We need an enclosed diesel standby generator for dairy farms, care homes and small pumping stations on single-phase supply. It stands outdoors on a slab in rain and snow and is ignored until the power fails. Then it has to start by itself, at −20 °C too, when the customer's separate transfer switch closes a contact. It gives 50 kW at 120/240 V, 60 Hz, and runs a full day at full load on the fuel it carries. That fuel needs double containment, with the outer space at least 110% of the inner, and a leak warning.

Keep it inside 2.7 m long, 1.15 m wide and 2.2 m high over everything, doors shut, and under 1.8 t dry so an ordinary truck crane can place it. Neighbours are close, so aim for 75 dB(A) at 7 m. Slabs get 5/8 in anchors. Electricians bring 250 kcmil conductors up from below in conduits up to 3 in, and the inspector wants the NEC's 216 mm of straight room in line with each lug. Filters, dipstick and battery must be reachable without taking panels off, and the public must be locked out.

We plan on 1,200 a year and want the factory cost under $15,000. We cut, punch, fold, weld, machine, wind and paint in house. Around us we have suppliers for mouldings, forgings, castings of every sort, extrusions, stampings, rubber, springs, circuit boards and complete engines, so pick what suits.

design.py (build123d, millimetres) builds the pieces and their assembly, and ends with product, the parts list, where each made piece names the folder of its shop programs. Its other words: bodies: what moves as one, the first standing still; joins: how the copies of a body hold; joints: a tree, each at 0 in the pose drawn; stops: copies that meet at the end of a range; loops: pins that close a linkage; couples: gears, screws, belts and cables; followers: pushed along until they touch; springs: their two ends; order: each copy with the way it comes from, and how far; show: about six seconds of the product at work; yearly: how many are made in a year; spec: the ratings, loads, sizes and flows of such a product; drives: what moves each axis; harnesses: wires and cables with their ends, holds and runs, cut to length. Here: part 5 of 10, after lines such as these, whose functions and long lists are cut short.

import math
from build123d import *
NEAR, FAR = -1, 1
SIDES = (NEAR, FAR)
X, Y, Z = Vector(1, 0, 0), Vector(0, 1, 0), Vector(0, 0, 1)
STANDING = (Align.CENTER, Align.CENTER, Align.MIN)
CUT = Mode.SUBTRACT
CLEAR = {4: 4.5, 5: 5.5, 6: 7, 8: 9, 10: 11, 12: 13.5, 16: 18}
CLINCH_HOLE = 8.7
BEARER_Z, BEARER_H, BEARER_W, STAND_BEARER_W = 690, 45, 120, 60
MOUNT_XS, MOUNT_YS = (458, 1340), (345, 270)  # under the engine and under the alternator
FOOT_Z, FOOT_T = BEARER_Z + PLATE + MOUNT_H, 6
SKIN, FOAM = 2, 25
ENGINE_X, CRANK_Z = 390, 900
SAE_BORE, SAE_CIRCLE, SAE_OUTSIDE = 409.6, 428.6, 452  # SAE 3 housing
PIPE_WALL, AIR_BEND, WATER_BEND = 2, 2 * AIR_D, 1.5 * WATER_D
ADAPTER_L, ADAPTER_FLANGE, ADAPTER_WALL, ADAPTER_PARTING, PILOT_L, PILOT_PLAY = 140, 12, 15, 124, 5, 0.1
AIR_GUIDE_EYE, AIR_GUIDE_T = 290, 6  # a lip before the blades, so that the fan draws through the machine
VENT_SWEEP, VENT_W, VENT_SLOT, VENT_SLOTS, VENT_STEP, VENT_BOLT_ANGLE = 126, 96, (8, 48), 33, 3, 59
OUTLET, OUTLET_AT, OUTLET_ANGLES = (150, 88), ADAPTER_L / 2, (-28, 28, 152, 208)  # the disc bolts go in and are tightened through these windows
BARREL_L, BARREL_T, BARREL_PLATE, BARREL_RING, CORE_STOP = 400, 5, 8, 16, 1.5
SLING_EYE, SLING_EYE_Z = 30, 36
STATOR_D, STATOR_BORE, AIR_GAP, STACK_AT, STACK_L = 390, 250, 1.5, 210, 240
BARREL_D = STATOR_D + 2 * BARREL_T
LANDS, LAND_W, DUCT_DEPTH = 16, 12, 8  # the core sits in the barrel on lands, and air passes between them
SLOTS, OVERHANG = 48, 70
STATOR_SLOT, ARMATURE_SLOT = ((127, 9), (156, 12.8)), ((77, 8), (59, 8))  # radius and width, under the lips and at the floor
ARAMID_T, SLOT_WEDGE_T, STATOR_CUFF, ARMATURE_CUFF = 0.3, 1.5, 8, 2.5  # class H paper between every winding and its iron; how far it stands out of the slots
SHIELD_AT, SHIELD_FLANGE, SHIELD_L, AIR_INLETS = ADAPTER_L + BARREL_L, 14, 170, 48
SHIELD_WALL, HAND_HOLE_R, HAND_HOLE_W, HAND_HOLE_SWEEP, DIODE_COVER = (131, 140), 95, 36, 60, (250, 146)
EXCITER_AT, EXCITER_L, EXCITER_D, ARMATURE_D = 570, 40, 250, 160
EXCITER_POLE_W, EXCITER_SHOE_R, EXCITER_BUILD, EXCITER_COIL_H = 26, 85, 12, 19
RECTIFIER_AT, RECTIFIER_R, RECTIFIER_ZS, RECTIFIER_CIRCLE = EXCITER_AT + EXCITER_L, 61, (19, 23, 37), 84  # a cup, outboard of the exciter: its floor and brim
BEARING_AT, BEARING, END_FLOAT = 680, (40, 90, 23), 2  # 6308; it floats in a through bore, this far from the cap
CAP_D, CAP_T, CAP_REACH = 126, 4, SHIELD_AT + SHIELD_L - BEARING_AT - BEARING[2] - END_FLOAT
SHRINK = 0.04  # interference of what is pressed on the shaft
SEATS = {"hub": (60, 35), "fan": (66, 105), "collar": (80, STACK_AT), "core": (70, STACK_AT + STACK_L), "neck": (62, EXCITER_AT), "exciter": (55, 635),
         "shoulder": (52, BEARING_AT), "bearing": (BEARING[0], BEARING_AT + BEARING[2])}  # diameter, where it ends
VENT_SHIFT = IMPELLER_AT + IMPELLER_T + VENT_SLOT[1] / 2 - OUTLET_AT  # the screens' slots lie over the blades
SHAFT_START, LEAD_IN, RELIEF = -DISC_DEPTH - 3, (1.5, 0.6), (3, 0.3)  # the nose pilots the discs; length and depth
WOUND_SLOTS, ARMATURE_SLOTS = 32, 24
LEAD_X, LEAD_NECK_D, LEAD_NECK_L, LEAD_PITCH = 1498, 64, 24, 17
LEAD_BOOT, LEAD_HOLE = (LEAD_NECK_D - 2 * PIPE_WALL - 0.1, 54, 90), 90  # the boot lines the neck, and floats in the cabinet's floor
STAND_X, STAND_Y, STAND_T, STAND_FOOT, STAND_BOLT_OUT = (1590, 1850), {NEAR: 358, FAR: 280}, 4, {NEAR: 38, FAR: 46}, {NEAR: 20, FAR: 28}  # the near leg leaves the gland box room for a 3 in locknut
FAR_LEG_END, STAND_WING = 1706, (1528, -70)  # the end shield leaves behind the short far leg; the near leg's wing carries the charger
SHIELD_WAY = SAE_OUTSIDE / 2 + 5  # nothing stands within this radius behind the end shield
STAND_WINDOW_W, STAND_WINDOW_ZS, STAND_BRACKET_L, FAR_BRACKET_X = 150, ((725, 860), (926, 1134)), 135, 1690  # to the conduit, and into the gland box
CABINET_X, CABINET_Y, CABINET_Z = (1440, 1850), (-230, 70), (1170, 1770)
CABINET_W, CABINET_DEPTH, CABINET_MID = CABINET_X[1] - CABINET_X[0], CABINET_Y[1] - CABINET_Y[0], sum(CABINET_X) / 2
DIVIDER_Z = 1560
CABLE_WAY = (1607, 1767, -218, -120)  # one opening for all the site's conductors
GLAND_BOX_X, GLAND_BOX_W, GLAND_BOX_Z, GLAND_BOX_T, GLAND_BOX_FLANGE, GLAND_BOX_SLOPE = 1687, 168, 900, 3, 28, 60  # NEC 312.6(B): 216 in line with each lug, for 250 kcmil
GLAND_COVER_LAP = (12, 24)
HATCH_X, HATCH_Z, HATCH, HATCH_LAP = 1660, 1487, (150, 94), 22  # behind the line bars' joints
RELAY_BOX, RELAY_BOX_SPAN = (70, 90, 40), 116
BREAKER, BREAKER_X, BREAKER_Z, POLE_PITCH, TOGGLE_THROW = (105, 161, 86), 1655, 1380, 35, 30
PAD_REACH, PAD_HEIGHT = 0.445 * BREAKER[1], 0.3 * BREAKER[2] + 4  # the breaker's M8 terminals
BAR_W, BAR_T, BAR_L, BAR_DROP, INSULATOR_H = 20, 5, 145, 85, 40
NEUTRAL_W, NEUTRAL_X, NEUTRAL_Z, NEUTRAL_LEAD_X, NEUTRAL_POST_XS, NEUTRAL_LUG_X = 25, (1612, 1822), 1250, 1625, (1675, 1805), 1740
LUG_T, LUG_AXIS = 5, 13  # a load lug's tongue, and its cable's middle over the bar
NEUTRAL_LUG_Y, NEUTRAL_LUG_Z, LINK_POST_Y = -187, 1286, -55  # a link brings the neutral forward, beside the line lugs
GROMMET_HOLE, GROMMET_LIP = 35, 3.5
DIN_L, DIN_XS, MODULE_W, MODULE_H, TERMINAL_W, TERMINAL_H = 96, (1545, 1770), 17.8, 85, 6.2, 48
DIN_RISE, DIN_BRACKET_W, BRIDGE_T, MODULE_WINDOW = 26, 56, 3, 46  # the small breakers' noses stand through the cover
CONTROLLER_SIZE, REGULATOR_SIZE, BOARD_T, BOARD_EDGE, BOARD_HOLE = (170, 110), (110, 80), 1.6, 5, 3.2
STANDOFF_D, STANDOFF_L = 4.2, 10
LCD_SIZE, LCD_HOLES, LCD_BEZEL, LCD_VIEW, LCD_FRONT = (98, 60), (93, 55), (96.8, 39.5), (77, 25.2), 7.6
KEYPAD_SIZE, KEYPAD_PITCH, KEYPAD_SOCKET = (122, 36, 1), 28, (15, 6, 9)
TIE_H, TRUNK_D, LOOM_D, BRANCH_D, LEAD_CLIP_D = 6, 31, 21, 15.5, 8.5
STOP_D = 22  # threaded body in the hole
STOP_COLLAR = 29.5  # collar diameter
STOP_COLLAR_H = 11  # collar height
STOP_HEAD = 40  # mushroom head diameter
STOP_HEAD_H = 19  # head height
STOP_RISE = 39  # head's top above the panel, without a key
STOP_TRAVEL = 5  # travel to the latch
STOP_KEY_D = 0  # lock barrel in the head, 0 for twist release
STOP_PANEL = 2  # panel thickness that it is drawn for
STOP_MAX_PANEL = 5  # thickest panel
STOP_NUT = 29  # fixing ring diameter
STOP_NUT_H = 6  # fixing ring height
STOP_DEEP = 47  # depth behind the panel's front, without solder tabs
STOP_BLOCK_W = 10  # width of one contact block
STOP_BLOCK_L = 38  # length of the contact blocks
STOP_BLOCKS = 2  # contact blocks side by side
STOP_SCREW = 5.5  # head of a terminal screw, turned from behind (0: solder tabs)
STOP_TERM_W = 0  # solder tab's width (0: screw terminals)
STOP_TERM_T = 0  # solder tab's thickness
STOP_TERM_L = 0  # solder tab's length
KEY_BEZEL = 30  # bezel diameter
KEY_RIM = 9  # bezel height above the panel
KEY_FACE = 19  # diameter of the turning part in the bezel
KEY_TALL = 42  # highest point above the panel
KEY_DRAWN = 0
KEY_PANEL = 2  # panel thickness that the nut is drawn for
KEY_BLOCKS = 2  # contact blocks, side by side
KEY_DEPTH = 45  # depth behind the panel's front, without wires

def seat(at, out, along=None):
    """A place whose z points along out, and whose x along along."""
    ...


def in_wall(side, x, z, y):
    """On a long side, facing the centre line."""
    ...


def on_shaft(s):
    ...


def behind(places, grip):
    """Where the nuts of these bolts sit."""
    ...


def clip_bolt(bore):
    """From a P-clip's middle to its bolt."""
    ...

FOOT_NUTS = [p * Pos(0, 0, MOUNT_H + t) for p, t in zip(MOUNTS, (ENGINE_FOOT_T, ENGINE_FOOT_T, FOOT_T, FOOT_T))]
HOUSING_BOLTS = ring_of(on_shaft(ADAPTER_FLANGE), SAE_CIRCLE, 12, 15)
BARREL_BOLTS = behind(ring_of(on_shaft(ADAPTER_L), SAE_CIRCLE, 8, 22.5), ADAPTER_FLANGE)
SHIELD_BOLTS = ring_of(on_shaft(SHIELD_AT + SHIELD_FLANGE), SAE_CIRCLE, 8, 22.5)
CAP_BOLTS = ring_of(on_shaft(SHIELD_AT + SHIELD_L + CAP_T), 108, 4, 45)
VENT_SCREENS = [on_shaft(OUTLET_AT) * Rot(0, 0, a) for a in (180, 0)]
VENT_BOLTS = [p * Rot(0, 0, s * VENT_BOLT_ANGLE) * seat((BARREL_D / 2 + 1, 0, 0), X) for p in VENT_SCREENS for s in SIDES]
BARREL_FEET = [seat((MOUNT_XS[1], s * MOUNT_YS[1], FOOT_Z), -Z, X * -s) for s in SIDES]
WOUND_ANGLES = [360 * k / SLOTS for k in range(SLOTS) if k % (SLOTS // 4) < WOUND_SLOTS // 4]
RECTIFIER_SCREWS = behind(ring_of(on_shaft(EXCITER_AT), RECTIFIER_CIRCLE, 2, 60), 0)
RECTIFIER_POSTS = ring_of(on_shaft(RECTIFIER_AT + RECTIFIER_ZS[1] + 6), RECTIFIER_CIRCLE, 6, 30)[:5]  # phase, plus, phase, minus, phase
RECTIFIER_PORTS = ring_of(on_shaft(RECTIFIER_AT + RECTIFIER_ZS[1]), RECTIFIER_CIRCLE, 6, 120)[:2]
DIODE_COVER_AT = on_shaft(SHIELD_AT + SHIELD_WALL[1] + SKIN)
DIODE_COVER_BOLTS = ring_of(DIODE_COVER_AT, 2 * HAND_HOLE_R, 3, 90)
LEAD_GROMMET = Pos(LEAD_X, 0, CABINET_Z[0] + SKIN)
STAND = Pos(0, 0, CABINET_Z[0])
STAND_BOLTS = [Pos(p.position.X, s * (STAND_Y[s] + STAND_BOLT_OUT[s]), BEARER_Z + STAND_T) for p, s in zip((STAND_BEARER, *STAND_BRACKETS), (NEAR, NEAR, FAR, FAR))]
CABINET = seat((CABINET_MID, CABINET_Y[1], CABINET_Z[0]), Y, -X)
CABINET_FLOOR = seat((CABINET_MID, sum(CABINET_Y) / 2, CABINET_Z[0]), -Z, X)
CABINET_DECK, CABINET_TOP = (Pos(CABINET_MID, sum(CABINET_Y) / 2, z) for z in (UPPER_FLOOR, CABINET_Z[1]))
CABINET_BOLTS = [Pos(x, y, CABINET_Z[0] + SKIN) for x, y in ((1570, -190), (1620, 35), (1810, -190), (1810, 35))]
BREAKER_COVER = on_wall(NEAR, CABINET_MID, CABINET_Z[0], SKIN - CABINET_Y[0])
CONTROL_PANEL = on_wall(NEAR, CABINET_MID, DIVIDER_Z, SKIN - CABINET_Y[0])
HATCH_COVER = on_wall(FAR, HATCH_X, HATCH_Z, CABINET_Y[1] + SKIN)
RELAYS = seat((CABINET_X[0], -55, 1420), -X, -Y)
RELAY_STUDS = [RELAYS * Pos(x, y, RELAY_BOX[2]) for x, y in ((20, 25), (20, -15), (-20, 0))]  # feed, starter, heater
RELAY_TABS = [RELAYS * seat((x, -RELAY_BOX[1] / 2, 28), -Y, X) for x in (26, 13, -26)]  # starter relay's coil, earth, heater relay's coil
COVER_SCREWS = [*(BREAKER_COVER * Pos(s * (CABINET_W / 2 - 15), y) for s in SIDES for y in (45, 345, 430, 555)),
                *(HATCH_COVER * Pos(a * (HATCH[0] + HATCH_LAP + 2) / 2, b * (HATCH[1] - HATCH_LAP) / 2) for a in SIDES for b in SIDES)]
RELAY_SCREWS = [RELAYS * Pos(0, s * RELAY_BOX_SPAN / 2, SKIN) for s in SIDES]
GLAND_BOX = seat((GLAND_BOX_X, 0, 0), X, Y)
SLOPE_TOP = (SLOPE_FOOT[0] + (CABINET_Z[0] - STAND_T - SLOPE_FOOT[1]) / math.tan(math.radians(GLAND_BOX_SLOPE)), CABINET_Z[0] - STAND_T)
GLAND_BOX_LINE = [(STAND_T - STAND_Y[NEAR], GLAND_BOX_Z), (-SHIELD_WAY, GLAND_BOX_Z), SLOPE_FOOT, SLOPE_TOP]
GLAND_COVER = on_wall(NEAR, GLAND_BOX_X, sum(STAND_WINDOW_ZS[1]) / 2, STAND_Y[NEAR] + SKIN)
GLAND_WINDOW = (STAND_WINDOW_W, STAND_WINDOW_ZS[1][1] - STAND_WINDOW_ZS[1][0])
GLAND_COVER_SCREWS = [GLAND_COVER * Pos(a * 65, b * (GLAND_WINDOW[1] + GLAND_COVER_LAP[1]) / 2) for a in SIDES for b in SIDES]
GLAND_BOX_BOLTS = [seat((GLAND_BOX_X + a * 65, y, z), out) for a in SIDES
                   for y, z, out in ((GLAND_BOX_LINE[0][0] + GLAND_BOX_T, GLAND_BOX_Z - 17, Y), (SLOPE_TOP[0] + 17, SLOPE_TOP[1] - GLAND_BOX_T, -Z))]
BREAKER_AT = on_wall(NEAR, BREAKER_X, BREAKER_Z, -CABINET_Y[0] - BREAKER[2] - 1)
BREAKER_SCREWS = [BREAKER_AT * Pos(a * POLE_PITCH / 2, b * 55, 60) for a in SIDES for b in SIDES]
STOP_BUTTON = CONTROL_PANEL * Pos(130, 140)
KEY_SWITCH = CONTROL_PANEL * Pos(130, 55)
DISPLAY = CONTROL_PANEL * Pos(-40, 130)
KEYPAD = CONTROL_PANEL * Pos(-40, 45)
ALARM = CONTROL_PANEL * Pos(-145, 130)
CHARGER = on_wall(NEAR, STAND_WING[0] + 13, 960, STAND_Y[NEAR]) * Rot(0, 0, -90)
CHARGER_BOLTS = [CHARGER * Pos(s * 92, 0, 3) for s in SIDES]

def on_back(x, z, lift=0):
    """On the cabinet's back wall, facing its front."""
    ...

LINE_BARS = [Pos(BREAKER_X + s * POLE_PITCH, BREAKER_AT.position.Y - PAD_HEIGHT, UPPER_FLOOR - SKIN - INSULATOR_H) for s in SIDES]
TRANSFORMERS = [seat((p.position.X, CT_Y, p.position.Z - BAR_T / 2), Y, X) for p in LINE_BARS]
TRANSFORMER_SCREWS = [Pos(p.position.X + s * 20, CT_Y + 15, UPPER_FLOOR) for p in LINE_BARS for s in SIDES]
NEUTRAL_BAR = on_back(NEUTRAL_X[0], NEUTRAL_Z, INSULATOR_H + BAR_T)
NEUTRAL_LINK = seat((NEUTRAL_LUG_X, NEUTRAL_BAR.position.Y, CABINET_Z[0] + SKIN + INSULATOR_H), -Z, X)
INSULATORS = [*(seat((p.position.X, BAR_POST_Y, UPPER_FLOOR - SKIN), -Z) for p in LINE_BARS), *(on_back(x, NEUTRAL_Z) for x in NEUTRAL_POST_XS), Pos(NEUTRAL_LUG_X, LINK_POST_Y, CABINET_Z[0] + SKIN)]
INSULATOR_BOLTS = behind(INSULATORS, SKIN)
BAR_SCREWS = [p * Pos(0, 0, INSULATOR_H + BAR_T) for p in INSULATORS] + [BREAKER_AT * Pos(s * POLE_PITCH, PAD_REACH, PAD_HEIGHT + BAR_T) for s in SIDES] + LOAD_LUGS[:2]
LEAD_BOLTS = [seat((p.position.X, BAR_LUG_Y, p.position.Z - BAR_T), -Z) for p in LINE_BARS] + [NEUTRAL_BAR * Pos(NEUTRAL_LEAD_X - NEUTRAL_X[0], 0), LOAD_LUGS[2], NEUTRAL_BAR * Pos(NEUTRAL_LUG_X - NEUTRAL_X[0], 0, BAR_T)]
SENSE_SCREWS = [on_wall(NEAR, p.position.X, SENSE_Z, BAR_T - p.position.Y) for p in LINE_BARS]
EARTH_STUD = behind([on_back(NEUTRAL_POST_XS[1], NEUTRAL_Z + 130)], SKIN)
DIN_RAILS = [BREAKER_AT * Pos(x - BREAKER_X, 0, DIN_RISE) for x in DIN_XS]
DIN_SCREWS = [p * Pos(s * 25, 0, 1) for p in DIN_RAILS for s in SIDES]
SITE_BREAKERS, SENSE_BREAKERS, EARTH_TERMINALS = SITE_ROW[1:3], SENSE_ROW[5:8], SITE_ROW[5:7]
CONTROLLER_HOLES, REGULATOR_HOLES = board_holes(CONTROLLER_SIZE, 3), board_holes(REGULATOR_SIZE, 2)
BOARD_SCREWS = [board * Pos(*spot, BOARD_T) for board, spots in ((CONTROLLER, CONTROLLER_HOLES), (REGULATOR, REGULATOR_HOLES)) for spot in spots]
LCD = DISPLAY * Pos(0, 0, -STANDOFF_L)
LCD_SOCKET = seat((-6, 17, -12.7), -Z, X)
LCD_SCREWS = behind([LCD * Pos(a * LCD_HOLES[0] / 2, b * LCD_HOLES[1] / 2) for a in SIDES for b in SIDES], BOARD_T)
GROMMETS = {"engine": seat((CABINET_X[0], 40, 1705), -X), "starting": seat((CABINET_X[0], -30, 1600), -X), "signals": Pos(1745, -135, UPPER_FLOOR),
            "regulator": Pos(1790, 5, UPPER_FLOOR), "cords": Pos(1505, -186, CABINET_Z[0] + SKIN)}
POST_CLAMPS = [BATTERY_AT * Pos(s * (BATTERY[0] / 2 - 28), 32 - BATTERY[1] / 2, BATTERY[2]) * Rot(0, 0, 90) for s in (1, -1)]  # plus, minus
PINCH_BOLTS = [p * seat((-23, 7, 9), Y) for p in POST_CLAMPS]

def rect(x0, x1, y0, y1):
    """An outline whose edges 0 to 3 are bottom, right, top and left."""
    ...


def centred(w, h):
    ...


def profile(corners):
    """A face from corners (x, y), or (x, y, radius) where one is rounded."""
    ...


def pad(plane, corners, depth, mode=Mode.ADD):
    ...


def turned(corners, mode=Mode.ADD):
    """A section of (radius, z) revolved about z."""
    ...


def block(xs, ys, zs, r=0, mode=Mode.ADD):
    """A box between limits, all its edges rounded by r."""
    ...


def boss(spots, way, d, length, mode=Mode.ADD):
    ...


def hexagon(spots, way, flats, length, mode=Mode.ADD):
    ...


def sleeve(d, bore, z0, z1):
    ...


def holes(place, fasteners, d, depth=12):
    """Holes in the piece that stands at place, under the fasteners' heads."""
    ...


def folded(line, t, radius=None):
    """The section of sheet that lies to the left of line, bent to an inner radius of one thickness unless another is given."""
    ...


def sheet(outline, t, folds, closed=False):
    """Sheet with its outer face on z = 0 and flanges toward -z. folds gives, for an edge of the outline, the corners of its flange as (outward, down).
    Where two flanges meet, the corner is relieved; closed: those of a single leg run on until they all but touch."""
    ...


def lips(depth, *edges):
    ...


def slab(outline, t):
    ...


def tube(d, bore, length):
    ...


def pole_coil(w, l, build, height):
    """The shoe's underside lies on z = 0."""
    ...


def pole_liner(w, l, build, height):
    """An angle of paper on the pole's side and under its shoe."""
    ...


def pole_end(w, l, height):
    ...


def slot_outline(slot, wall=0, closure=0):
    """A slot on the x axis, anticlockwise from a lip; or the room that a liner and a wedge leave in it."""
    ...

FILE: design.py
def slot_copper(slot):
    a, b, c, d = slot_outline(slot, ARAMID_T, SLOT_WEDGE_T)
    return profile([a, (*b, ARAMID_T), (*c, ARAMID_T), d])


def slot_liner(slot, length, cuff):
    with BuildPart() as part:
        pad(Plane.XY.offset(-cuff), folded(slot_outline(slot), ARAMID_T), length + 2 * cuff)
    return part.part


def slot_wedge(slot, length, cuff):
    """Shuts the liner under the teeth's lips."""
    (top, width), (floor, _) = slot
    with BuildPart() as part:
        block((top, top + math.copysign(SLOT_WEDGE_T, floor - top)), (ARAMID_T - width / 2, width / 2 - ARAMID_T), (-cuff, length + cuff))
    return part.part


def make_slot_liner():
    return slot_liner(STATOR_SLOT, STACK_L, STATOR_CUFF)


def make_slot_wedge():
    return slot_wedge(STATOR_SLOT, STACK_L, STATOR_CUFF)


def make_stator_core(stock=0):
    with BuildPart() as part:
        with BuildSketch():
            Circle(STATOR_D / 2 - DUCT_DEPTH)
            with PolarLocations(STATOR_D / 2, LANDS):
                Rectangle(3 * DUCT_DEPTH, LAND_W)
            Circle(STATOR_D / 2 + SHRINK + stock, mode=Mode.INTERSECT)
            Circle(STATOR_BORE / 2, mode=CUT)
            with PolarLocations(0, SLOTS):
                Polygon(*slot_outline(STATOR_SLOT), align=None, mode=CUT)
            with PolarLocations(STATOR_BORE / 2, SLOTS):
                Rectangle(6, 3, mode=CUT)
        extrude(amount=STACK_L)
    return part.part


def make_stator_winding():
    """Two sections of 120 V, in eight of each pole's twelve slots; one is tapped at its middle for the regulator."""
    inner = STATOR_SLOT[0][0]
    with BuildPart() as part:
        with BuildSketch(Plane.XY.offset(-10)):
            with Locations(*[Rot(0, 0, a) for a in WOUND_ANGLES]):
                add(slot_copper(STATOR_SLOT))
        extrude(amount=STACK_L + 20)
        for root, tip in ((-10, -OVERHANG), (STACK_L + 10, STACK_L + OVERHANG)):
            turned([(inner + SLOT_WEDGE_T + 0.5, root), (inner + 40, root), (inner + 48, tip, 16), (inner + 6, tip, 16)])
    return part.part


def make_stator_barrel():
    """Bored from both ends once rings and feet are welded on; a low shoulder stops the core's lands and leaves its ducts open."""
    r = STATOR_D / 2
    with BuildPart() as part:
        turned([(r, 0), (BARREL_D / 2, 0), (BARREL_D / 2, BARREL_L), (r + LEAD_IN[1], BARREL_L), (r, BARREL_L - LEAD_IN[0])])
        sleeve(BARREL_D, STATOR_D - 2 * CORE_STOP, 2 * PILOT_L, STACK_AT - ADAPTER_L)
        boss([(0, 0, LEAD_X - on_shaft(ADAPTER_L).position.X)], Y, LEAD_NECK_D + 0.2, BARREL_D, CUT)
    return part.part


def make_lead_neck():
    return tube(LEAD_NECK_D, LEAD_NECK_D - 2 * PIPE_WALL, LEAD_NECK_L)


def make_sling_lug():
    """Over the alternator's centre of gravity."""
    with BuildPart() as part:
        pad(Plane.XY.offset(-BARREL_PLATE), [(-50, 0), (50, 0), (50, 8), (0, 88, 28), (-50, 8)], BARREL_PLATE)
        boss([(0, SLING_EYE_Z, 0)], -Z, SLING_EYE, BARREL_PLATE, CUT)
    return part.part


def make_barrel_ring():
    with BuildPart() as part:
        sleeve(SAE_OUTSIDE, BARREL_D, 0, BARREL_RING)
        holes(on_shaft(ADAPTER_L), BARREL_BOLTS, 10, ADAPTER_FLANGE + BARREL_RING)
    return part.part


def make_barrel_foot():
    rise, half = CRANK_Z - FOOT_Z, 80
    with BuildPart() as part:
        sheet(rect(-half, half, -125, 40), FOOT_T, lips(rise - 45, 1, 3))
        boss([(-half, -MOUNT_YS[1], -rise)], X, BARREL_D, 2 * half, CUT)
        pad(Plane.YZ.offset(-half), [(40, -35), (40, -rise), (-90, -rise)], 2 * half, CUT)
        holes(BARREL_FEET[0], FOOT_NUTS, CLEAR[12])
    return part.part


def adapter_bore(z):
    """The cast bore, drafted both ways from the parting under the barrel's flange."""
    return (BARREL_D / 2 - ADAPTER_WALL + abs(ADAPTER_PARTING - z) * math.tan(math.radians(1.5)), z)


def air_guide():
    """The corners of the cast lip, from the barrel's side."""
    r, back, face = AIR_GUIDE_EYE / 2, ADAPTER_PARTING + AIR_GUIDE_T / 2, ADAPTER_PARTING - AIR_GUIDE_T / 2
    return [(*adapter_bore(back), 3), (r + 1, back), (r, ADAPTER_PARTING), (r + 1, face), (*adapter_bore(face), 3)]


def air_outlets():
    with BuildSketch(*[Plane(Rot(0, 0, a) * seat((BARREL_D / 2 - 40, 0, OUTLET_AT), X, Y)) for a in OUTLET_ANGLES]) as windows:
        RectangleRounded(*OUTLET, 10)
    extrude(windows.sketch, 41, mode=CUT)


def make_adapter():
    r, rim, far, end = BARREL_D / 2, SAE_OUTSIDE / 2, ADAPTER_L - ADAPTER_FLANGE, ADAPTER_L + PILOT_L
    spigot, pilot = (SAE_BORE - PILOT_PLAY) / 2, (STATOR_D - PILOT_PLAY) / 2  # SAE 3 adaptor
    with BuildPart() as part:
        turned([adapter_bore(-PILOT_L), (spigot - 1, -PILOT_L), (spigot, 1 - PILOT_L), (spigot, 0), (rim, 0), (rim, ADAPTER_FLANGE), (r, ADAPTER_FLANGE, 3), (r, far, 3), (rim, far),
                (rim, ADAPTER_L), (pilot, ADAPTER_L), (pilot, end - 1), (pilot - 1, end), adapter_bore(end), *air_guide()])
        air_outlets()
        holes(on_shaft(0), HOUSING_BOLTS + BARREL_BOLTS, CLEAR[10], ADAPTER_FLANGE)
        holes(on_shaft(0), VENT_BOLTS, 6, 18)
    return part.part


def make_vent_screen():
    r = BARREL_D / 2
    with BuildPart() as part:
        revolve(Plane.XZ.rotated((0, 0, -VENT_SWEEP / 2)) * profile(rect(r, r + 1, -VENT_W / 2, VENT_W / 2)), Axis.Z, VENT_SWEEP)
        with Locations((0, 0, VENT_SHIFT)):
            with PolarLocations(r, VENT_SLOTS, VENT_STEP * (1 - VENT_SLOTS) / 2, VENT_STEP * VENT_SLOTS):
                Box(10, *VENT_SLOT, mode=CUT)
        holes(VENT_SCREENS[0], VENT_BOLTS, CLEAR[6])
    return part.part


SHIELD_BACK = [(196, SHIELD_FLANGE + 4, 5), (137, 40, 6), (134, SHIELD_WALL[1], 8), (66, SHIELD_WALL[1], 6)]  # the faces that stay as cast
SHIELD_DOME = [(EXCITER_D / 2 - 5.5, SHIELD_WALL[0], 5), (EXCITER_D / 2 - 4, EXCITER_AT + EXCITER_L - SHIELD_AT)]
SHIELD_CONE = [(EXCITER_D / 2, 28), (186, 4, 5), (186.5, -PILOT_L)]
SHIELD_STEP, SHIELD_BOSS, SHIELD_EYE = 202, 64, (BEARING[1] / 2 + 1, SHIELD_WALL[0])
CAP_RECESS = BEARING[1] - 12


def air_inlets():
    with BuildSketch(Plane.XY.offset(42)) as slots:
        with PolarLocations(163, AIR_INLETS):
            SlotOverall(40, 11.5)
    extrude(slots.sketch, 40, dir=-Z, taper=2, mode=CUT)


def hand_holes():
    """Over the rotating diodes."""
    with BuildSketch(Plane.XY.offset(SHIELD_WALL[1] + 1)) as slots:
        with PolarLocations(0, 3, 90):
            SlotArc(Edge.make_circle(HAND_HOLE_R, start_angle=60 - HAND_HOLE_SWEEP / 2, end_angle=60 + HAND_HOLE_SWEEP / 2), HAND_HOLE_W)
    extrude(slots.sketch, 11, dir=-Z, taper=2, mode=CUT)


def make_end_shield():
    rim, pilot = SAE_OUTSIDE / 2, (STATOR_D - PILOT_PLAY) / 2
    bore = BEARING[1] / 2
    with BuildPart() as part:
        turned([(pilot - 1, -PILOT_L), (pilot, 1 - PILOT_L), (pilot, 0), (rim, 0), (rim, SHIELD_FLANGE), (SHIELD_STEP, SHIELD_FLANGE), (SHIELD_STEP, SHIELD_BACK[0][1]), *SHIELD_BACK,
                (SHIELD_BOSS, SHIELD_L), (bore + 1, SHIELD_L), (bore, SHIELD_L - 1), (bore, SHIELD_EYE[1] + 1), SHIELD_EYE, *SHIELD_DOME,
                (EXCITER_D / 2, SHIELD_DOME[1][1]), *SHIELD_CONE])
        air_inlets()
        hand_holes()
        holes(on_shaft(SHIELD_AT), DIODE_COVER_BOLTS, 6)
        holes(on_shaft(SHIELD_AT), SHIELD_BOLTS, CLEAR[10], SHIELD_FLANGE)
        holes(on_shaft(SHIELD_AT), CAP_BOLTS, 6, 20)
        holes(on_shaft(SHIELD_AT), CAP_BOLTS, 5, 23)
    return part.part


def make_diode_cover():
    with BuildPart() as part:
        sleeve(*DIODE_COVER, -SKIN, 0)
        holes(DIODE_COVER_AT, DIODE_COVER_BOLTS, CLEAR[6])
    return part.part


def make_bearing_cap():
    """Its spigot stands clear of the bearing, so that the crankshaft takes no end load."""
    r = (BEARING[1] - PILOT_PLAY) / 2
    with BuildPart() as part:
        turned([(0, 0), (CAP_RECESS / 2, 0), (CAP_RECESS / 2, -CAP_REACH), (r - 1, -CAP_REACH), (r, 1 - CAP_REACH), (r, 0), (CAP_D / 2, 0), (CAP_D / 2, CAP_T - 1), (CAP_D / 2 - 1, CAP_T), (0, CAP_T)])
        holes(on_shaft(SHIELD_AT + SHIELD_L), CAP_BOLTS, 6.6)
    return part.part


def make_exciter_field_core():
    with BuildPart() as part:
        with BuildSketch():
            Circle((EXCITER_D + 2 * SHRINK) / 2)
            Circle(110, mode=CUT)
            with PolarLocations(96, 8):
                Rectangle(34, EXCITER_POLE_W)
            with PolarLocations(EXCITER_SHOE_R - 5, 8):
                Rectangle(10, 44)
            Circle(ARMATURE_D / 2 + 0.8, mode=CUT)
        extrude(amount=EXCITER_L)
    return part.part


def make_exciter_pole_liner():
    return pole_liner(EXCITER_POLE_W, EXCITER_L, EXCITER_BUILD, EXCITER_COIL_H)


def make_exciter_pole_end():
    return pole_end(EXCITER_POLE_W, EXCITER_L, EXCITER_COIL_H)


def make_exciter_field_coil():
    return pole_coil(EXCITER_POLE_W, EXCITER_L, EXCITER_BUILD, EXCITER_COIL_H)


def make_armature_liner():
    return slot_liner(ARMATURE_SLOT, EXCITER_L, ARMATURE_CUFF)


def make_armature_wedge():
    return slot_wedge(ARMATURE_SLOT, EXCITER_L, ARMATURE_CUFF)


def make_exciter_armature_core():
    with BuildPart() as part:
        with BuildSketch():
            Circle(ARMATURE_D / 2)
            Circle(SEATS["exciter"][0] / 2, mode=CUT)
            with PolarLocations(RECTIFIER_CIRCLE / 2, 6):  # for the field's leads and the rectifier's screws
                Circle(3.3, mode=CUT)
            with PolarLocations(0, ARMATURE_SLOTS):
                Polygon(*slot_outline(ARMATURE_SLOT), align=None, mode=CUT)
            with PolarLocations(ARMATURE_D / 2, ARMATURE_SLOTS):
                Rectangle(8, 2.5, mode=CUT)
        extrude(amount=EXCITER_L)
    return part.part


def make_exciter_armature_winding():
    r = ARMATURE_D / 2 - 12
    with BuildPart() as part:
        with BuildSketch(Plane.XY.offset(-3)):
            with PolarLocations(0, ARMATURE_SLOTS):
                add(slot_copper(ARMATURE_SLOT))
        extrude(amount=EXCITER_L + 6)
        for root, tip in ((-3, -16), (EXCITER_L + 3, EXCITER_L + 16)):
            turned([(r - 12, root), (r + 7, root), (r + 7, tip, 6), (r - 12, tip, 6)])
    return part.part


def make_rotating_rectifier():
    """Its stud diodes stand out all round, each in a spanner's reach through the end shield."""
    r, (back, floor, brim) = SEATS["exciter"][0] / 2 + 0.1, RECTIFIER_ZS
    with BuildPart() as part:
        turned([(r, 0), (52, 0), (52, back), (RECTIFIER_R, back), (RECTIFIER_R, brim), (54, brim), (54, floor), (r, floor)])
        for way in (X.rotate(Axis.Z, 60 * k) for k in range(6)):
            hexagon([way * (RECTIFIER_R - 1) + Z * (back + brim) / 2], way, 14, 12)
        boss([(on_shaft(RECTIFIER_AT).inverse() * p).position for p in RECTIFIER_POSTS], -Z, 6, 6)
        holes(on_shaft(RECTIFIER_AT), RECTIFIER_PORTS, 6.6, floor)  # the field's leads pass here
        holes(on_shaft(RECTIFIER_AT), RECTIFIER_SCREWS, 6, EXCITER_L + back)
    return part.part


# ---------------------------------------------------------------- control cabinet

def cable_way(place):
    pad(Plane(place.inverse() * Pos(0, 0, CABINET_Z[0] - STAND_T)), [(*c, 12) for c in rect(*CABLE_WAY)], STAND_T + SKIN, CUT)


def make_cabinet_stand():
    drop, (wing_x, wing_y) = CABINET_Z[0] - BEARER_Z - STAND_T, STAND_WING
    near_leg, far_leg = ([(0, drop), (STAND_FOOT[s], drop)] for s in SIDES)
    top = [(wing_x, -STAND_Y[NEAR]), (STAND_X[1], -STAND_Y[NEAR]), (STAND_X[1], CABINET_Y[1]), (FAR_LEG_END, CABINET_Y[1]),
           (FAR_LEG_END, STAND_Y[FAR]), (STAND_X[0], STAND_Y[FAR]), (STAND_X[0], wing_y), (wing_x, wing_y)]
    with BuildPart() as part:
        sheet(top, STAND_T, {0: near_leg, 4: far_leg})
        cable_way(STAND)
        for zs in STAND_WINDOW_ZS:
            pad(Plane(STAND.inverse() * in_wall(NEAR, GLAND_BOX_X, 0, STAND_Y[NEAR])), [(*c, 15) for c in rect(-STAND_WINDOW_W / 2, STAND_WINDOW_W / 2, *zs)], STAND_T, CUT)
        holes(STAND, INSULATORS[4:], 26)
        holes(STAND, STAND_BOLTS, CLEAR[8])
        holes(STAND, CABINET_BOLTS + CHARGER_BOLTS + GLAND_BOX_BOLTS + GLAND_COVER_SCREWS, 6)
    return part.part


def make_gland_box():
    """Floor and back of the wiring room under the load lugs; the installer punches the floor for his conduits. Aluminium, so that single cores don't heat it."""
    t, ((front, floor), corner, foot, (back, top)) = GLAND_BOX_T, GLAND_BOX_LINE
    line = [(front + t, floor - GLAND_BOX_FLANGE), (front + t, floor), corner, foot, (back - t / math.tan(math.radians(GLAND_BOX_SLOPE)), top - t), (back + GLAND_BOX_FLANGE, top - t)]
    with BuildPart() as part:
        pad(Plane.XY.offset(-GLAND_BOX_W / 2), folded(line, t), GLAND_BOX_W)
        holes(GLAND_BOX, GLAND_BOX_BOLTS, CLEAR[6])
    return part.part


def make_gland_box_side():
    return slab([*GLAND_BOX_LINE, (GLAND_BOX_LINE[0][0], SLOPE_TOP[1], STAND_T)], GLAND_BOX_T)


def make_gland_box_cover():
    with BuildPart() as part:
        pad(Plane.XY.offset(-SKIN), [(*c, 3) for c in centred(*(v + 2 * lap for v, lap in zip(GLAND_WINDOW, GLAND_COVER_LAP)))], SKIN)
        holes(GLAND_COVER, GLAND_COVER_SCREWS, CLEAR[6])
    return part.part


def make_stand_brace():
    """An arch about the shaft's axis, against sway; the end shield passes through it."""
    (near, far), top, foot = (s * (STAND_Y[s] - STAND_T) for s in SIDES), CABINET_Z[0] - STAND_T - CRANK_Z, BEARER_Z + 20 - CRANK_Z
    with BuildPart() as part:
        with BuildSketch():
            Polygon((near, foot), (far, foot), (far, top - 6), (far - 6, top), (near + 6, top), (near, top - 6), align=None)
            Polygon((near + 30, foot), (far - 30, foot), (SHIELD_WAY, 0), (-SHIELD_WAY, 0), align=None, mode=CUT)
            Circle(SHIELD_WAY, mode=CUT)
        extrude(amount=STAND_T, dir=-Z)
    return part.part


def make_cabinet_shell():
    wing = [(0, CABINET_DEPTH), (-28, CABINET_DEPTH)]
    with BuildPart() as part:
        sheet(rect(-CABINET_W / 2, CABINET_W / 2, 0, CABINET_Z[1] - CABINET_Z[0]), SKIN, {1: wing, 3: wing})
        pad(Plane(CABINET.inverse() * on_back(HATCH_X, HATCH_Z, -SKIN)), [(*c, 8) for c in centred(*HATCH)], SKIN, CUT)
        holes(CABINET, COVER_SCREWS + RELAY_SCREWS, CLINCH_HOLE)
        holes(CABINET, INSULATOR_BOLTS[2:4] + EARTH_STUD, CLEAR[8])
        holes(CABINET, BOARD_SCREWS, STANDOFF_D)
        holes(CABINET, [GROMMETS["engine"], GROMMETS["starting"]], GROMMET_HOLE)
    return part.part


def make_cabinet_top():
    with BuildPart() as part:
        sheet(centred(CABINET_W - 2 * SKIN, CABINET_DEPTH - 2 * SKIN), SKIN, lips(20, 0, 1, 2, 3))
    return part.part


def make_cabinet_deck():
    """Parts the controls from the power room, whose bars hang under it."""
    with BuildPart() as part:
        add(make_cabinet_top())
        holes(CABINET_DECK, INSULATOR_BOLTS[:2], CLEAR[8])
        holes(CABINET_DECK, TRANSFORMER_SCREWS, CLEAR[5])
        holes(CABINET_DECK, [GROMMETS["signals"], GROMMETS["regulator"]], GROMMET_HOLE)
    return part.part


def make_cabinet_floor():
    with BuildPart() as part:
        add(make_cabinet_top())
        cable_way(CABINET_FLOOR)
        holes(CABINET_FLOOR, [GROMMETS["cords"]], GROMMET_HOLE)
        holes(CABINET_FLOOR, [LEAD_GROMMET], LEAD_HOLE)
        holes(CABINET_FLOOR, CABINET_BOLTS, CLEAR[6])
        holes(CABINET_FLOOR, INSULATOR_BOLTS[4:] + GLAND_BOX_BOLTS[1::2], CLEAR[8])
    return part.part


def make_breaker_bridge():
    with BuildPart() as part:
        sheet(rect(CABINET_X[0] + SKIN - BREAKER_X, CABINET_X[1] - SKIN - BREAKER_X, -75, 75), BRIDGE_T, lips(25, 1, 3))
        holes(BREAKER_AT, BREAKER_SCREWS, 5, 70)
    return part.part


def make_rail_bracket():
    with BuildPart() as part:
        sheet(centred(DIN_L, DIN_BRACKET_W), BRIDGE_T, lips(DIN_RISE, 0, 2))
        holes(DIN_RAILS[0], DIN_SCREWS, 5)
    return part.part


def make_breaker_cover():
    """Every breaker is seen and worked with the cover on."""
    with BuildPart() as part:
        pad(Plane.XY.offset(-SKIN), [(*c, 3) for c in rect(-CABINET_W / 2, CABINET_W / 2, 5, DIVIDER_Z - CABINET_Z[0] - 1)], SKIN)
        with Locations((BREAKER_X - CABINET_MID, BREAKER_Z - CABINET_Z[0])):
            Box(40, 64, 3 * SKIN, mode=CUT)
        for row in (SITE_BREAKERS, SENSE_BREAKERS):  # modular devices, cover window 46
            with Locations(((row[0].position.X + row[-1].position.X) / 2 - CABINET_MID, BREAKER_Z - CABINET_Z[0])):
                Box(len(row) * MODULE_W + 2, MODULE_WINDOW, 3 * SKIN, mode=CUT)
        holes(BREAKER_COVER, COVER_SCREWS, CLEAR[6])
    return part.part


def make_hatch_cover():
    with BuildPart() as part:
        pad(Plane.XY.offset(-SKIN), [(*c, 3) for c in centred(*(v + 2 * HATCH_LAP for v in HATCH))], SKIN)
        holes(HATCH_COVER, COVER_SCREWS, CLEAR[6])
    return part.part


def make_control_panel():
    with BuildPart() as part:
        pad(Plane.XY.offset(-SKIN), [(*c, 3) for c in rect(-CABINET_W / 2, CABINET_W / 2, 0, CABINET_Z[1] - DIVIDER_Z)], SKIN)
        with Locations(CONTROL_PANEL.inverse() * DISPLAY):
            Box(98, 41, 3 * SKIN, mode=CUT)
        holes(CONTROL_PANEL, [STOP_BUTTON, KEY_SWITCH, ALARM], 22.3)  # 22 mm hole
        with Locations(CONTROL_PANEL.inverse() * KEYPAD):
            Box(KEYPAD_SOCKET[0] + 2, KEYPAD_SOCKET[1] + 2, 3 * SKIN, mode=CUT)
        with Locations(CONTROL_PANEL.inverse() * KEY_SWITCH):
            block((-1.6, 1.6), (0, 13), (-SKIN, 0), mode=CUT)
        holes(CONTROL_PANEL, COVER_SCREWS, CLEAR[6])
        holes(CONTROL_PANEL, LCD_SCREWS, STANDOFF_D)
    return part.part


def make_display_window():
    return slab([(*c, 4) for c in centred(122, 65)], 2)


def make_keypad():
    """Up, down, enter, acknowledge."""
    w, h, t = KEYPAD_SIZE
    with BuildPart() as part:
        pad(Plane.XY, [(*c, 4) for c in centred(w, h)], t)
        with BuildSketch(Plane.XY.offset(t)):
            with GridLocations(KEYPAD_PITCH, 0, 4, 1):
                RectangleRounded(20, 20, 4)
        extrude(amount=0.6)
        pad(Plane.XY.offset(-KEYPAD_SOCKET[2]), centred(*KEYPAD_SOCKET[:2]), KEYPAD_SOCKET[2])
    return part.part


def make_alarm_buzzer():
    with BuildPart() as part:
        turned([(0, -50), (10, -50), (10, -20), (11, -20), (11, 0), (14.5, 0), (14.5, 12, 3), (0, 13)])  # 22 mm device
    return part.part


def make_alarm_nut():
    return tube(STOP_NUT, STOP_D, STOP_NUT_H)


def toggle_bar(angle):
    """The outline of the breaker's toggle about its pivot."""
    return [tuple(Vector(c).rotate(Axis.Z, angle))[:2] for c in rect(-5, 5, 0, 48)]


def make_breaker_case():
    w, h, d = BREAKER
    pivot = Plane((-9, 0, d - 26), Y, X)
    on, off = toggle_bar(-TOGGLE_THROW / 2), toggle_bar(TOGGLE_THROW / 2)
    with BuildPart() as part:
        Box(w, h, d, align=STANDING)
        with Locations((0, 0, 0.3 * d)):
            with GridLocations(POLE_PITCH, h, 3, 2):
                Box(0.7 * POLE_PITCH, 0.22 * h, d, align=STANDING, mode=CUT)
            with GridLocations(POLE_PITCH, 2 * PAD_REACH, 3, 2):
                Cylinder(4.5, 28, mode=CUT)
        holes(BREAKER_AT, BREAKER_SCREWS, 5.4, d)
        holes(BREAKER_AT, behind(BREAKER_SCREWS, 0), 9.5, d)
        pad(pivot, [on[1], on[2], off[3], off[0]], 18, CUT)
        boss([(-15, 0, d - 26)], X, 16.1, 30, CUT)
    return part.part


def make_breaker_pads():
    _, h, d = BREAKER
    with BuildPart() as part:
        with BuildSketch(Plane.XY.offset(0.3 * d)):
            with GridLocations(POLE_PITCH, 2 * PAD_REACH, 3, 2):
                Rectangle(0.66 * POLE_PITCH, 0.11 * h)
                Circle(4, mode=CUT)
        extrude(amount=4)
    return part.part

def make_breaker_toggle():
    with BuildPart() as part:
        pad(Plane.YZ.offset(-8.5), toggle_bar(-TOGGLE_THROW / 2), 17)
        boss([(-14.9, 0, 0)], X, 16, 29.8)
    return part.part


def make_line_bar():
    with BuildPart() as part:
        sheet(rect(-BAR_W / 2, BAR_W / 2, -BAR_T, BAR_L), BAR_T, lips(BAR_DROP, 0))
        holes(LINE_BARS[0], BAR_SCREWS + LEAD_BOLTS, CLEAR[8])
        holes(LINE_BARS[0], SENSE_SCREWS, 5)
    return part.part


def make_neutral_bar():
    with BuildPart() as part:
        block((0, NEUTRAL_X[1] - NEUTRAL_X[0]), (-NEUTRAL_W / 2, NEUTRAL_W / 2), (-BAR_T, 0))
        holes(NEUTRAL_BAR, BAR_SCREWS + LEAD_BOLTS, CLEAR[8])
    return part.part


def make_neutral_link():
    half, (_, y, z) = NEUTRAL_W / 2, NEUTRAL_LINK.position
    with BuildPart() as part:
        sheet(rect(-half, half, 0, y - NEUTRAL_LUG_Y), BAR_T, lips(NEUTRAL_Z + half - z, 0) | lips(NEUTRAL_LUG_Z + half - z, 2))
        holes(NEUTRAL_LINK, BAR_SCREWS + LEAD_BOLTS, CLEAR[8])
    return part.part


def make_insulator():
    with BuildPart() as part:
        Cylinder(16, INSULATOR_H, align=STANDING)
        with BuildSketch(Plane.XY.offset(12)):
            RegularPolygon(20, 8)
        extrude(amount=INSULATOR_H - 24)
        boss([(0, 0, 0), (0, 0, INSULATOR_H - 14)], Z, 8, 14, CUT)
    return part.part


def make_current_transformer():
    with BuildPart() as part:
        pad(Plane.XY, [(*c, 4) for c in rect(-30, 30, -INSULATOR_H - BAR_T / 2, 36.5)], 30)
        block((-15.25, 15.25), (-5.25, 5.25), (0, 30), mode=CUT)
        boss([(0, 0, 0)], Z, 24.4, 30, CUT)
        holes(TRANSFORMERS[0], TRANSFORMER_SCREWS[:2], 5, 14)
    return part.part


def make_load_lug():
    with BuildPart() as part:
        block((-8, 14), (-11, 11), (-LUG_T, 0))
        block((12, 42), (-12, 12), (-LUG_T, 24), 1.5)
        boss([(28, 0, 24)], Z, 14, 4)
        hexagon([(28, 0, 28)], -Z, 8, 6, CUT)
        boss([(16, 0, LUG_AXIS - LUG_T)], X, 17, 26, CUT)
        boss([(0, 0, 0)], -Z, 8.4, LUG_T, CUT)  # lug M8
    return part.part


def make_din_rail():
    half = [(13.5, 0), (13.5, 6.5), (17.5, 6.5), (17.5, 7.5), (12.5, 7.5), (12.5, 1)]  # EN 60715, 35 x 7.5
    with BuildPart() as part:
        pad(Plane.YZ.offset(-DIN_L / 2), half + [(-y, z) for y, z in half[::-1]], DIN_L)
        with BuildSketch():
            with GridLocations(25, 0, 3, 1):
                SlotOverall(15, 5.3)
        extrude(amount=1, mode=CUT)
    return part.part


def rail_device(width, height, shoulder, nose, depth, mouth):
    """On a DIN foot; the wires go in at both ends."""
    with BuildPart() as part:
        Box(width, height, shoulder + 5.5, align=STANDING)
        Box(width, nose, depth + 5.5, align=STANDING)
        Box(width, 32, 5.5, align=STANDING, mode=CUT)
        block((-width, width), (-17.6, 17.6), (4.3, 5.5), mode=CUT)
        if mouth:
            with Locations(*[(0, s * height / 2, 26) for s in SIDES]):
                Box(mouth, 16, 8, mode=CUT)
    return part.part


def make_small_breaker():
    with BuildPart() as part:
        add(rail_device(MODULE_W, MODULE_H, 44, 45, 68, 9))
        block((-5, 5), (0, 8), (72, 80), 1)
    return part.part


def make_terminal():
    return rail_device(TERMINAL_W, TERMINAL_H, 31.5, 33, 42, 4.6)


def make_end_stop():
    return rail_device(TERMINAL_W, TERMINAL_H, 12, 24, 28, 0)


def circuit_board(size, spots):
    with BuildPart() as part:
        with BuildSketch():
            Rectangle(*size)
            with Locations(*spots):
                Circle(BOARD_HOLE / 2, mode=CUT)
        extrude(amount=BOARD_T)
    return part.part


def make_controller_board():
    return circuit_board(CONTROLLER_SIZE, CONTROLLER_HOLES)


def make_regulator_board():
    return circuit_board(REGULATOR_SIZE, REGULATOR_HOLES)


def make_display_board():
    with BuildPart() as part:
        pad(Plane.XY.offset(-BOARD_T), centred(*LCD_SIZE), BOARD_T)
        holes(LCD, LCD_SCREWS, BOARD_HOLE)
        block((-40.5, 1), (10.5, 29), (-5.7, -BOARD_T))  # I2C backpack
        with Locations(LCD_SOCKET):  # JST XH 4
            block((-7.2, 7.2), (-3.6, 3.6), (-7, 0))
            block((-6.3, 6.3), (-2.9, 2.9), (-6, 0), mode=CUT)
    return part.part


def make_display_bezel():
    with BuildPart() as part:
        Box(*LCD_BEZEL, LCD_FRONT, align=STANDING)
        Box(*LCD_VIEW, LCD_FRONT, align=STANDING, mode=CUT)
    return part.part


def make_display_screen():
    with BuildPart() as part:
        Box(*LCD_VIEW, LCD_FRONT - 0.5, align=STANDING)
    return part.part


def make_stop_body():
    with BuildPart() as body:
        Cylinder(STOP_COLLAR / 2, STOP_COLLAR_H, align=(Align.CENTER, Align.CENTER, Align.MIN))
        fillet(body.edges().group_by(Axis.Z)[-1], 1.2)
        Cylinder(STOP_D / 2, STOP_MAX_PANEL + STOP_NUT_H + 2, rotation=(180, 0, 0), align=(Align.CENTER, Align.CENTER, Align.MIN))
        with Locations((0, 0, STOP_COLLAR_H)):
            Cylinder(0.41 * STOP_D + 0.15, 2 * STOP_TRAVEL + 2, mode=Mode.SUBTRACT)  # the head's stem slides here
    return body.part


def make_stop_head():
    with BuildPart() as head:
        with Locations((0, 0, STOP_RISE - STOP_HEAD_H / 2)):
            Cylinder(STOP_HEAD / 2, STOP_HEAD_H)
        fillet(head.edges().group_by(Axis.Z)[-1], 0.5 * STOP_HEAD_H)
        fillet(head.edges().group_by(Axis.Z)[0], 1.5)
        with Locations((0, 0, STOP_COLLAR_H - 0.8)):
            Cylinder(0.41 * STOP_D, STOP_RISE - STOP_COLLAR_H - 2, align=(Align.CENTER, Align.CENTER, Align.MIN))
        if STOP_KEY_D:
            with Locations((0, 0, STOP_RISE - 1)):
                Cylinder(STOP_KEY_D / 2, 5, align=(Align.CENTER, Align.CENTER, Align.MIN))
            with Locations((0, 0, STOP_RISE + 4)):
                Box(2, 0.55 * STOP_KEY_D, 6, mode=Mode.SUBTRACT)  # keyway
        else:
            with BuildSketch(Plane.XY.offset(STOP_RISE)):  # arrows that show the way to turn
                for a in (0, 120, 240):
                    SlotArc(CenterArc((0, 0), 0.19 * STOP_HEAD, a, 60), 0.035 * STOP_HEAD)
                    with Locations(Location((0.19 * STOP_HEAD * math.cos(math.radians(a)), 0.19 * STOP_HEAD * math.sin(math.radians(a)), 0), (0, 0, a + 30))):
                        RegularPolygon(0.07 * STOP_HEAD, 3)
            extrude(amount=-0.7, mode=Mode.SUBTRACT)
    return head.part


def make_stop_nut():
    with BuildPart() as nut:
        with Locations((0, 0, -STOP_PANEL - STOP_NUT_H / 2)):
            Cylinder(STOP_NUT / 2, STOP_NUT_H)
            with PolarLocations(STOP_NUT / 2, 12):
                Cylinder(0.05 * STOP_NUT, STOP_NUT_H, mode=Mode.SUBTRACT)
            Cylinder(STOP_D / 2, STOP_NUT_H, mode=Mode.SUBTRACT)
    return nut.part


def make_stop_contacts():
    top = -STOP_MAX_PANEL - STOP_NUT_H - 2
    with BuildPart() as contacts:
        with Locations((0, 0, top - 3)):
            Box(STOP_COLLAR, STOP_COLLAR, 6)  # coupling on the body's end
        fillet(contacts.edges().filter_by(Axis.Z), 2)
        with Locations((0, 0, (top - 6 - STOP_DEEP) / 2)):
            with GridLocations(STOP_BLOCK_W, 0, STOP_BLOCKS, 1):
                Box(STOP_BLOCK_W - 0.3, STOP_BLOCK_L, STOP_DEEP + top - 6)
        if STOP_SCREW:
            with GridLocations(STOP_BLOCK_W, STOP_BLOCK_L, STOP_BLOCKS, 2):
                with Locations((0, 0, 8 - STOP_DEEP)):
                    Box(4.5, 12, 4.5, mode=Mode.SUBTRACT)  # the wire goes in at the block's end
            with GridLocations(STOP_BLOCK_W, STOP_BLOCK_L - 10, STOP_BLOCKS, 2):
                with Locations((0, 0, -STOP_DEEP)):
                    Cylinder(STOP_SCREW / 2 + 0.5, 6, mode=Mode.SUBTRACT)
                with Locations((0, 0, 2.2 - STOP_DEEP)):
                    Cylinder(STOP_SCREW / 2, 2.4)  # terminal screw, sunk
                with Locations((0, 0, 1 - STOP_DEEP)):
                    Box(STOP_SCREW, 1, 1.6, mode=Mode.SUBTRACT)
        else:
            with Locations((0, 0, -STOP_DEEP - STOP_TERM_L / 2)):
                with GridLocations(STOP_BLOCK_W, STOP_BLOCK_L - 1.6 * STOP_TERM_W, STOP_BLOCKS, 2):
                    Box(STOP_TERM_W, STOP_TERM_T, STOP_TERM_L)
    return contacts.part


def make_key_head():
    with BuildPart() as head:
        with Locations((0, 0, KEY_RIM / 2)):
            Cylinder(KEY_BEZEL / 2, KEY_RIM)
        chamfer(head.edges().group_by(Axis.Z)[-1], 1.5)
        with Locations((0, 0, -8)):
            Cylinder(11, 16)  # M22 barrel through the panel
        with Locations((0, 11.5, -0.4 * KEY_PANEL)):
            Box(3, 2.4, 0.8 * KEY_PANEL)  # lug that sits in the hole's notch
        with Locations((0, 0, KEY_RIM / 2 + 1)):
            Cylinder(KEY_FACE / 2 + 0.15, KEY_RIM - 2, mode=Mode.SUBTRACT)  # pocket for the turning part
        with Locations((0, 0, -9)):
            Cylinder(8, 14, mode=Mode.SUBTRACT)
    return head.part


def make_key_nut():
    with BuildPart() as nut:
        with Locations((0, 0, -KEY_PANEL - 2.5)):
            Cylinder(14.3, 5)
            Cylinder(11, 5, mode=Mode.SUBTRACT)
            with PolarLocations(14.6, 12):
                Cylinder(1.2, 5, mode=Mode.SUBTRACT)  # grips for the ring spanner
    return nut.part


def make_key_lock():
    with BuildPart() as lock:
        with Locations((0, 0, KEY_RIM / 2 + 1.75)):
            Cylinder(KEY_FACE / 2, KEY_RIM - 0.5)
        chamfer(lock.edges().group_by(Axis.Z)[-1], 0.6)
        with Locations((0, 0, (KEY_RIM + KEY_TALL) / 2 - 6)):
            Box(2, 8, KEY_TALL - KEY_RIM - 12)  # the key's blade
        with BuildSketch(Plane.YZ):
            with Locations((0, KEY_TALL - 10)):
                RectangleRounded(24, 20, 7)
            with Locations((0, KEY_TALL - 5)):
                Circle(2.5, mode=Mode.SUBTRACT)  # for a key ring
        extrude(amount=1, both=True)
    return lock.part.rotate(Axis.Z, KEY_DRAWN)


def make_key_contacts():
    deep = KEY_DEPTH - 20
    with BuildPart() as block:
        with Locations((0, 0, -16)):
            Box(30, 34, 8)  # carrier, clamped on the barrel
        with Locations((0, 0, -14)):
            Cylinder(11.05, 4, mode=Mode.SUBTRACT)
        with Locations((0, 0, -20 - deep / 2)):
            with GridLocations(20, 1, KEY_BLOCKS, 1):
                Box(9.8, 40, deep)
        with Locations((0, 0, -KEY_DEPTH)):
            with GridLocations(20, 30, KEY_BLOCKS, 2):
                Cylinder(3.3, 8, mode=Mode.SUBTRACT)
        with Locations((0, 0, -KEY_DEPTH + 3)):
            with GridLocations(20, 30, KEY_BLOCKS, 2):
                Cylinder(2.9, 2)  # terminal screws
                with Locations((0, 0, -1)):
                    Box(5, 0.8, 1.2, mode=Mode.SUBTRACT)
        with Locations((0, 0, -KEY_DEPTH + 8)):
            with GridLocations(20, 40, KEY_BLOCKS, 2):
                Box(5, 8, 4, mode=Mode.SUBTRACT)  # wire entries
    return block.part


def make_battery_charger():
    with BuildPart() as part:
        block((-102, 102), (-55, 55), (0, 3))
        block((-75, 75), (-55, 55), (0, 55), 3)
        with Locations((0, 0, 55)):
            with GridLocations(12, 0, 11, 1):
                Box(6, 110, 16, mode=CUT)
        holes(CHARGER, CHARGER_BOLTS, CLEAR[6])
    return part.part


def make_relay_box():
    w, h, depth = RELAY_BOX
    with BuildPart() as part:
        block((-w / 2, w / 2), (-h / 2, h / 2), (0, depth), 4)
        pad(Plane.XY, [(*c, 6) for c in centred(24, RELAY_BOX_SPAN + 18)], SKIN)
        boss([(RELAYS.inverse() * p).position for p in RELAY_STUDS], Z, 6, 12)
        with Locations(*[RELAYS.inverse() * p for p in RELAY_TABS]):
            Box(6.3, 0.8, 8, align=STANDING)
        holes(RELAYS, RELAY_SCREWS, CLEAR[6])
    return part.part


# ---------------------------------------------------------------- what holds the wiring

def grommet(hole):
    r, groove, flange = hole / 2 - GROMMET_LIP, hole / 2, hole / 2 + GROMMET_LIP
    with BuildPart() as part:
        turned([(r, 2.2), (r, -SKIN - 2.2), (flange, -SKIN - 2.2, 1.5), (flange, -SKIN), (groove, -SKIN), (groove, 0), (flange, 0), (flange, 2.2, 1.5)])
    return part.part


def make_lead_grommet():
    """Its thin diaphragm follows the boot as the set rocks."""
    with BuildPart() as part:
        add(grommet(LEAD_HOLE))
        sleeve(LEAD_HOLE - GROMMET_LIP, LEAD_BOOT[0], 1.4, 2.2)
    return part.part


def make_tie_mount():
    with BuildPart() as part:
        block((-11, 11), (-5, 5), (0, 1.5))
        pad(Plane.XZ.offset(-5), [(-6, 0), (6, 0), (6, TIE_H, 2.5), (-6, TIE_H, 2.5)], 10)
        block((-4.5, 4.5), (-5, 5), (1.5, TIE_H - 1.5), mode=CUT)
    return part.part


def p_clip(bore):
    """A rubber-lined P-clip; the loom runs along y."""
    r, tip = bore / 2 + 2, clip_bolt(bore).position.X + 8
    with BuildPart() as part:
        boss([(0, -7, r)], Y, 2 * r, 14)
        pad(Plane.XY, [(0, -7), (tip, -7, 5), (tip, 7, 5), (0, 7)], 1.6)
        boss([(0, -7, r)], Y, bore, 14, CUT)
        holes(Pos(), [clip_bolt(bore)], 6.4)
    return part.part


def post_clamp(foot):
    """Post clamp, taper 1 in 9, with a stud for the cable's lug."""
    boss([(0, 0, 2)], Z, 30, 14)
    block((-31, -10), (-7, 7), (2, 16))
    block((10, 45), (-11, 11), (2, 12))
    boss([(33, 0, 12)], Z, 8, 16)
    Cone(foot / 2, (foot - 17 / 9) / 2, 17, align=STANDING, mode=CUT)
    block((-31, 0), (0, 2), (0, 16), mode=CUT)
    holes(POST_CLAMPS[0], PINCH_BOLTS[:1], 6, 14)
    holes(POST_CLAMPS[0], PINCH_BOLTS[:1], 6.6, 5)
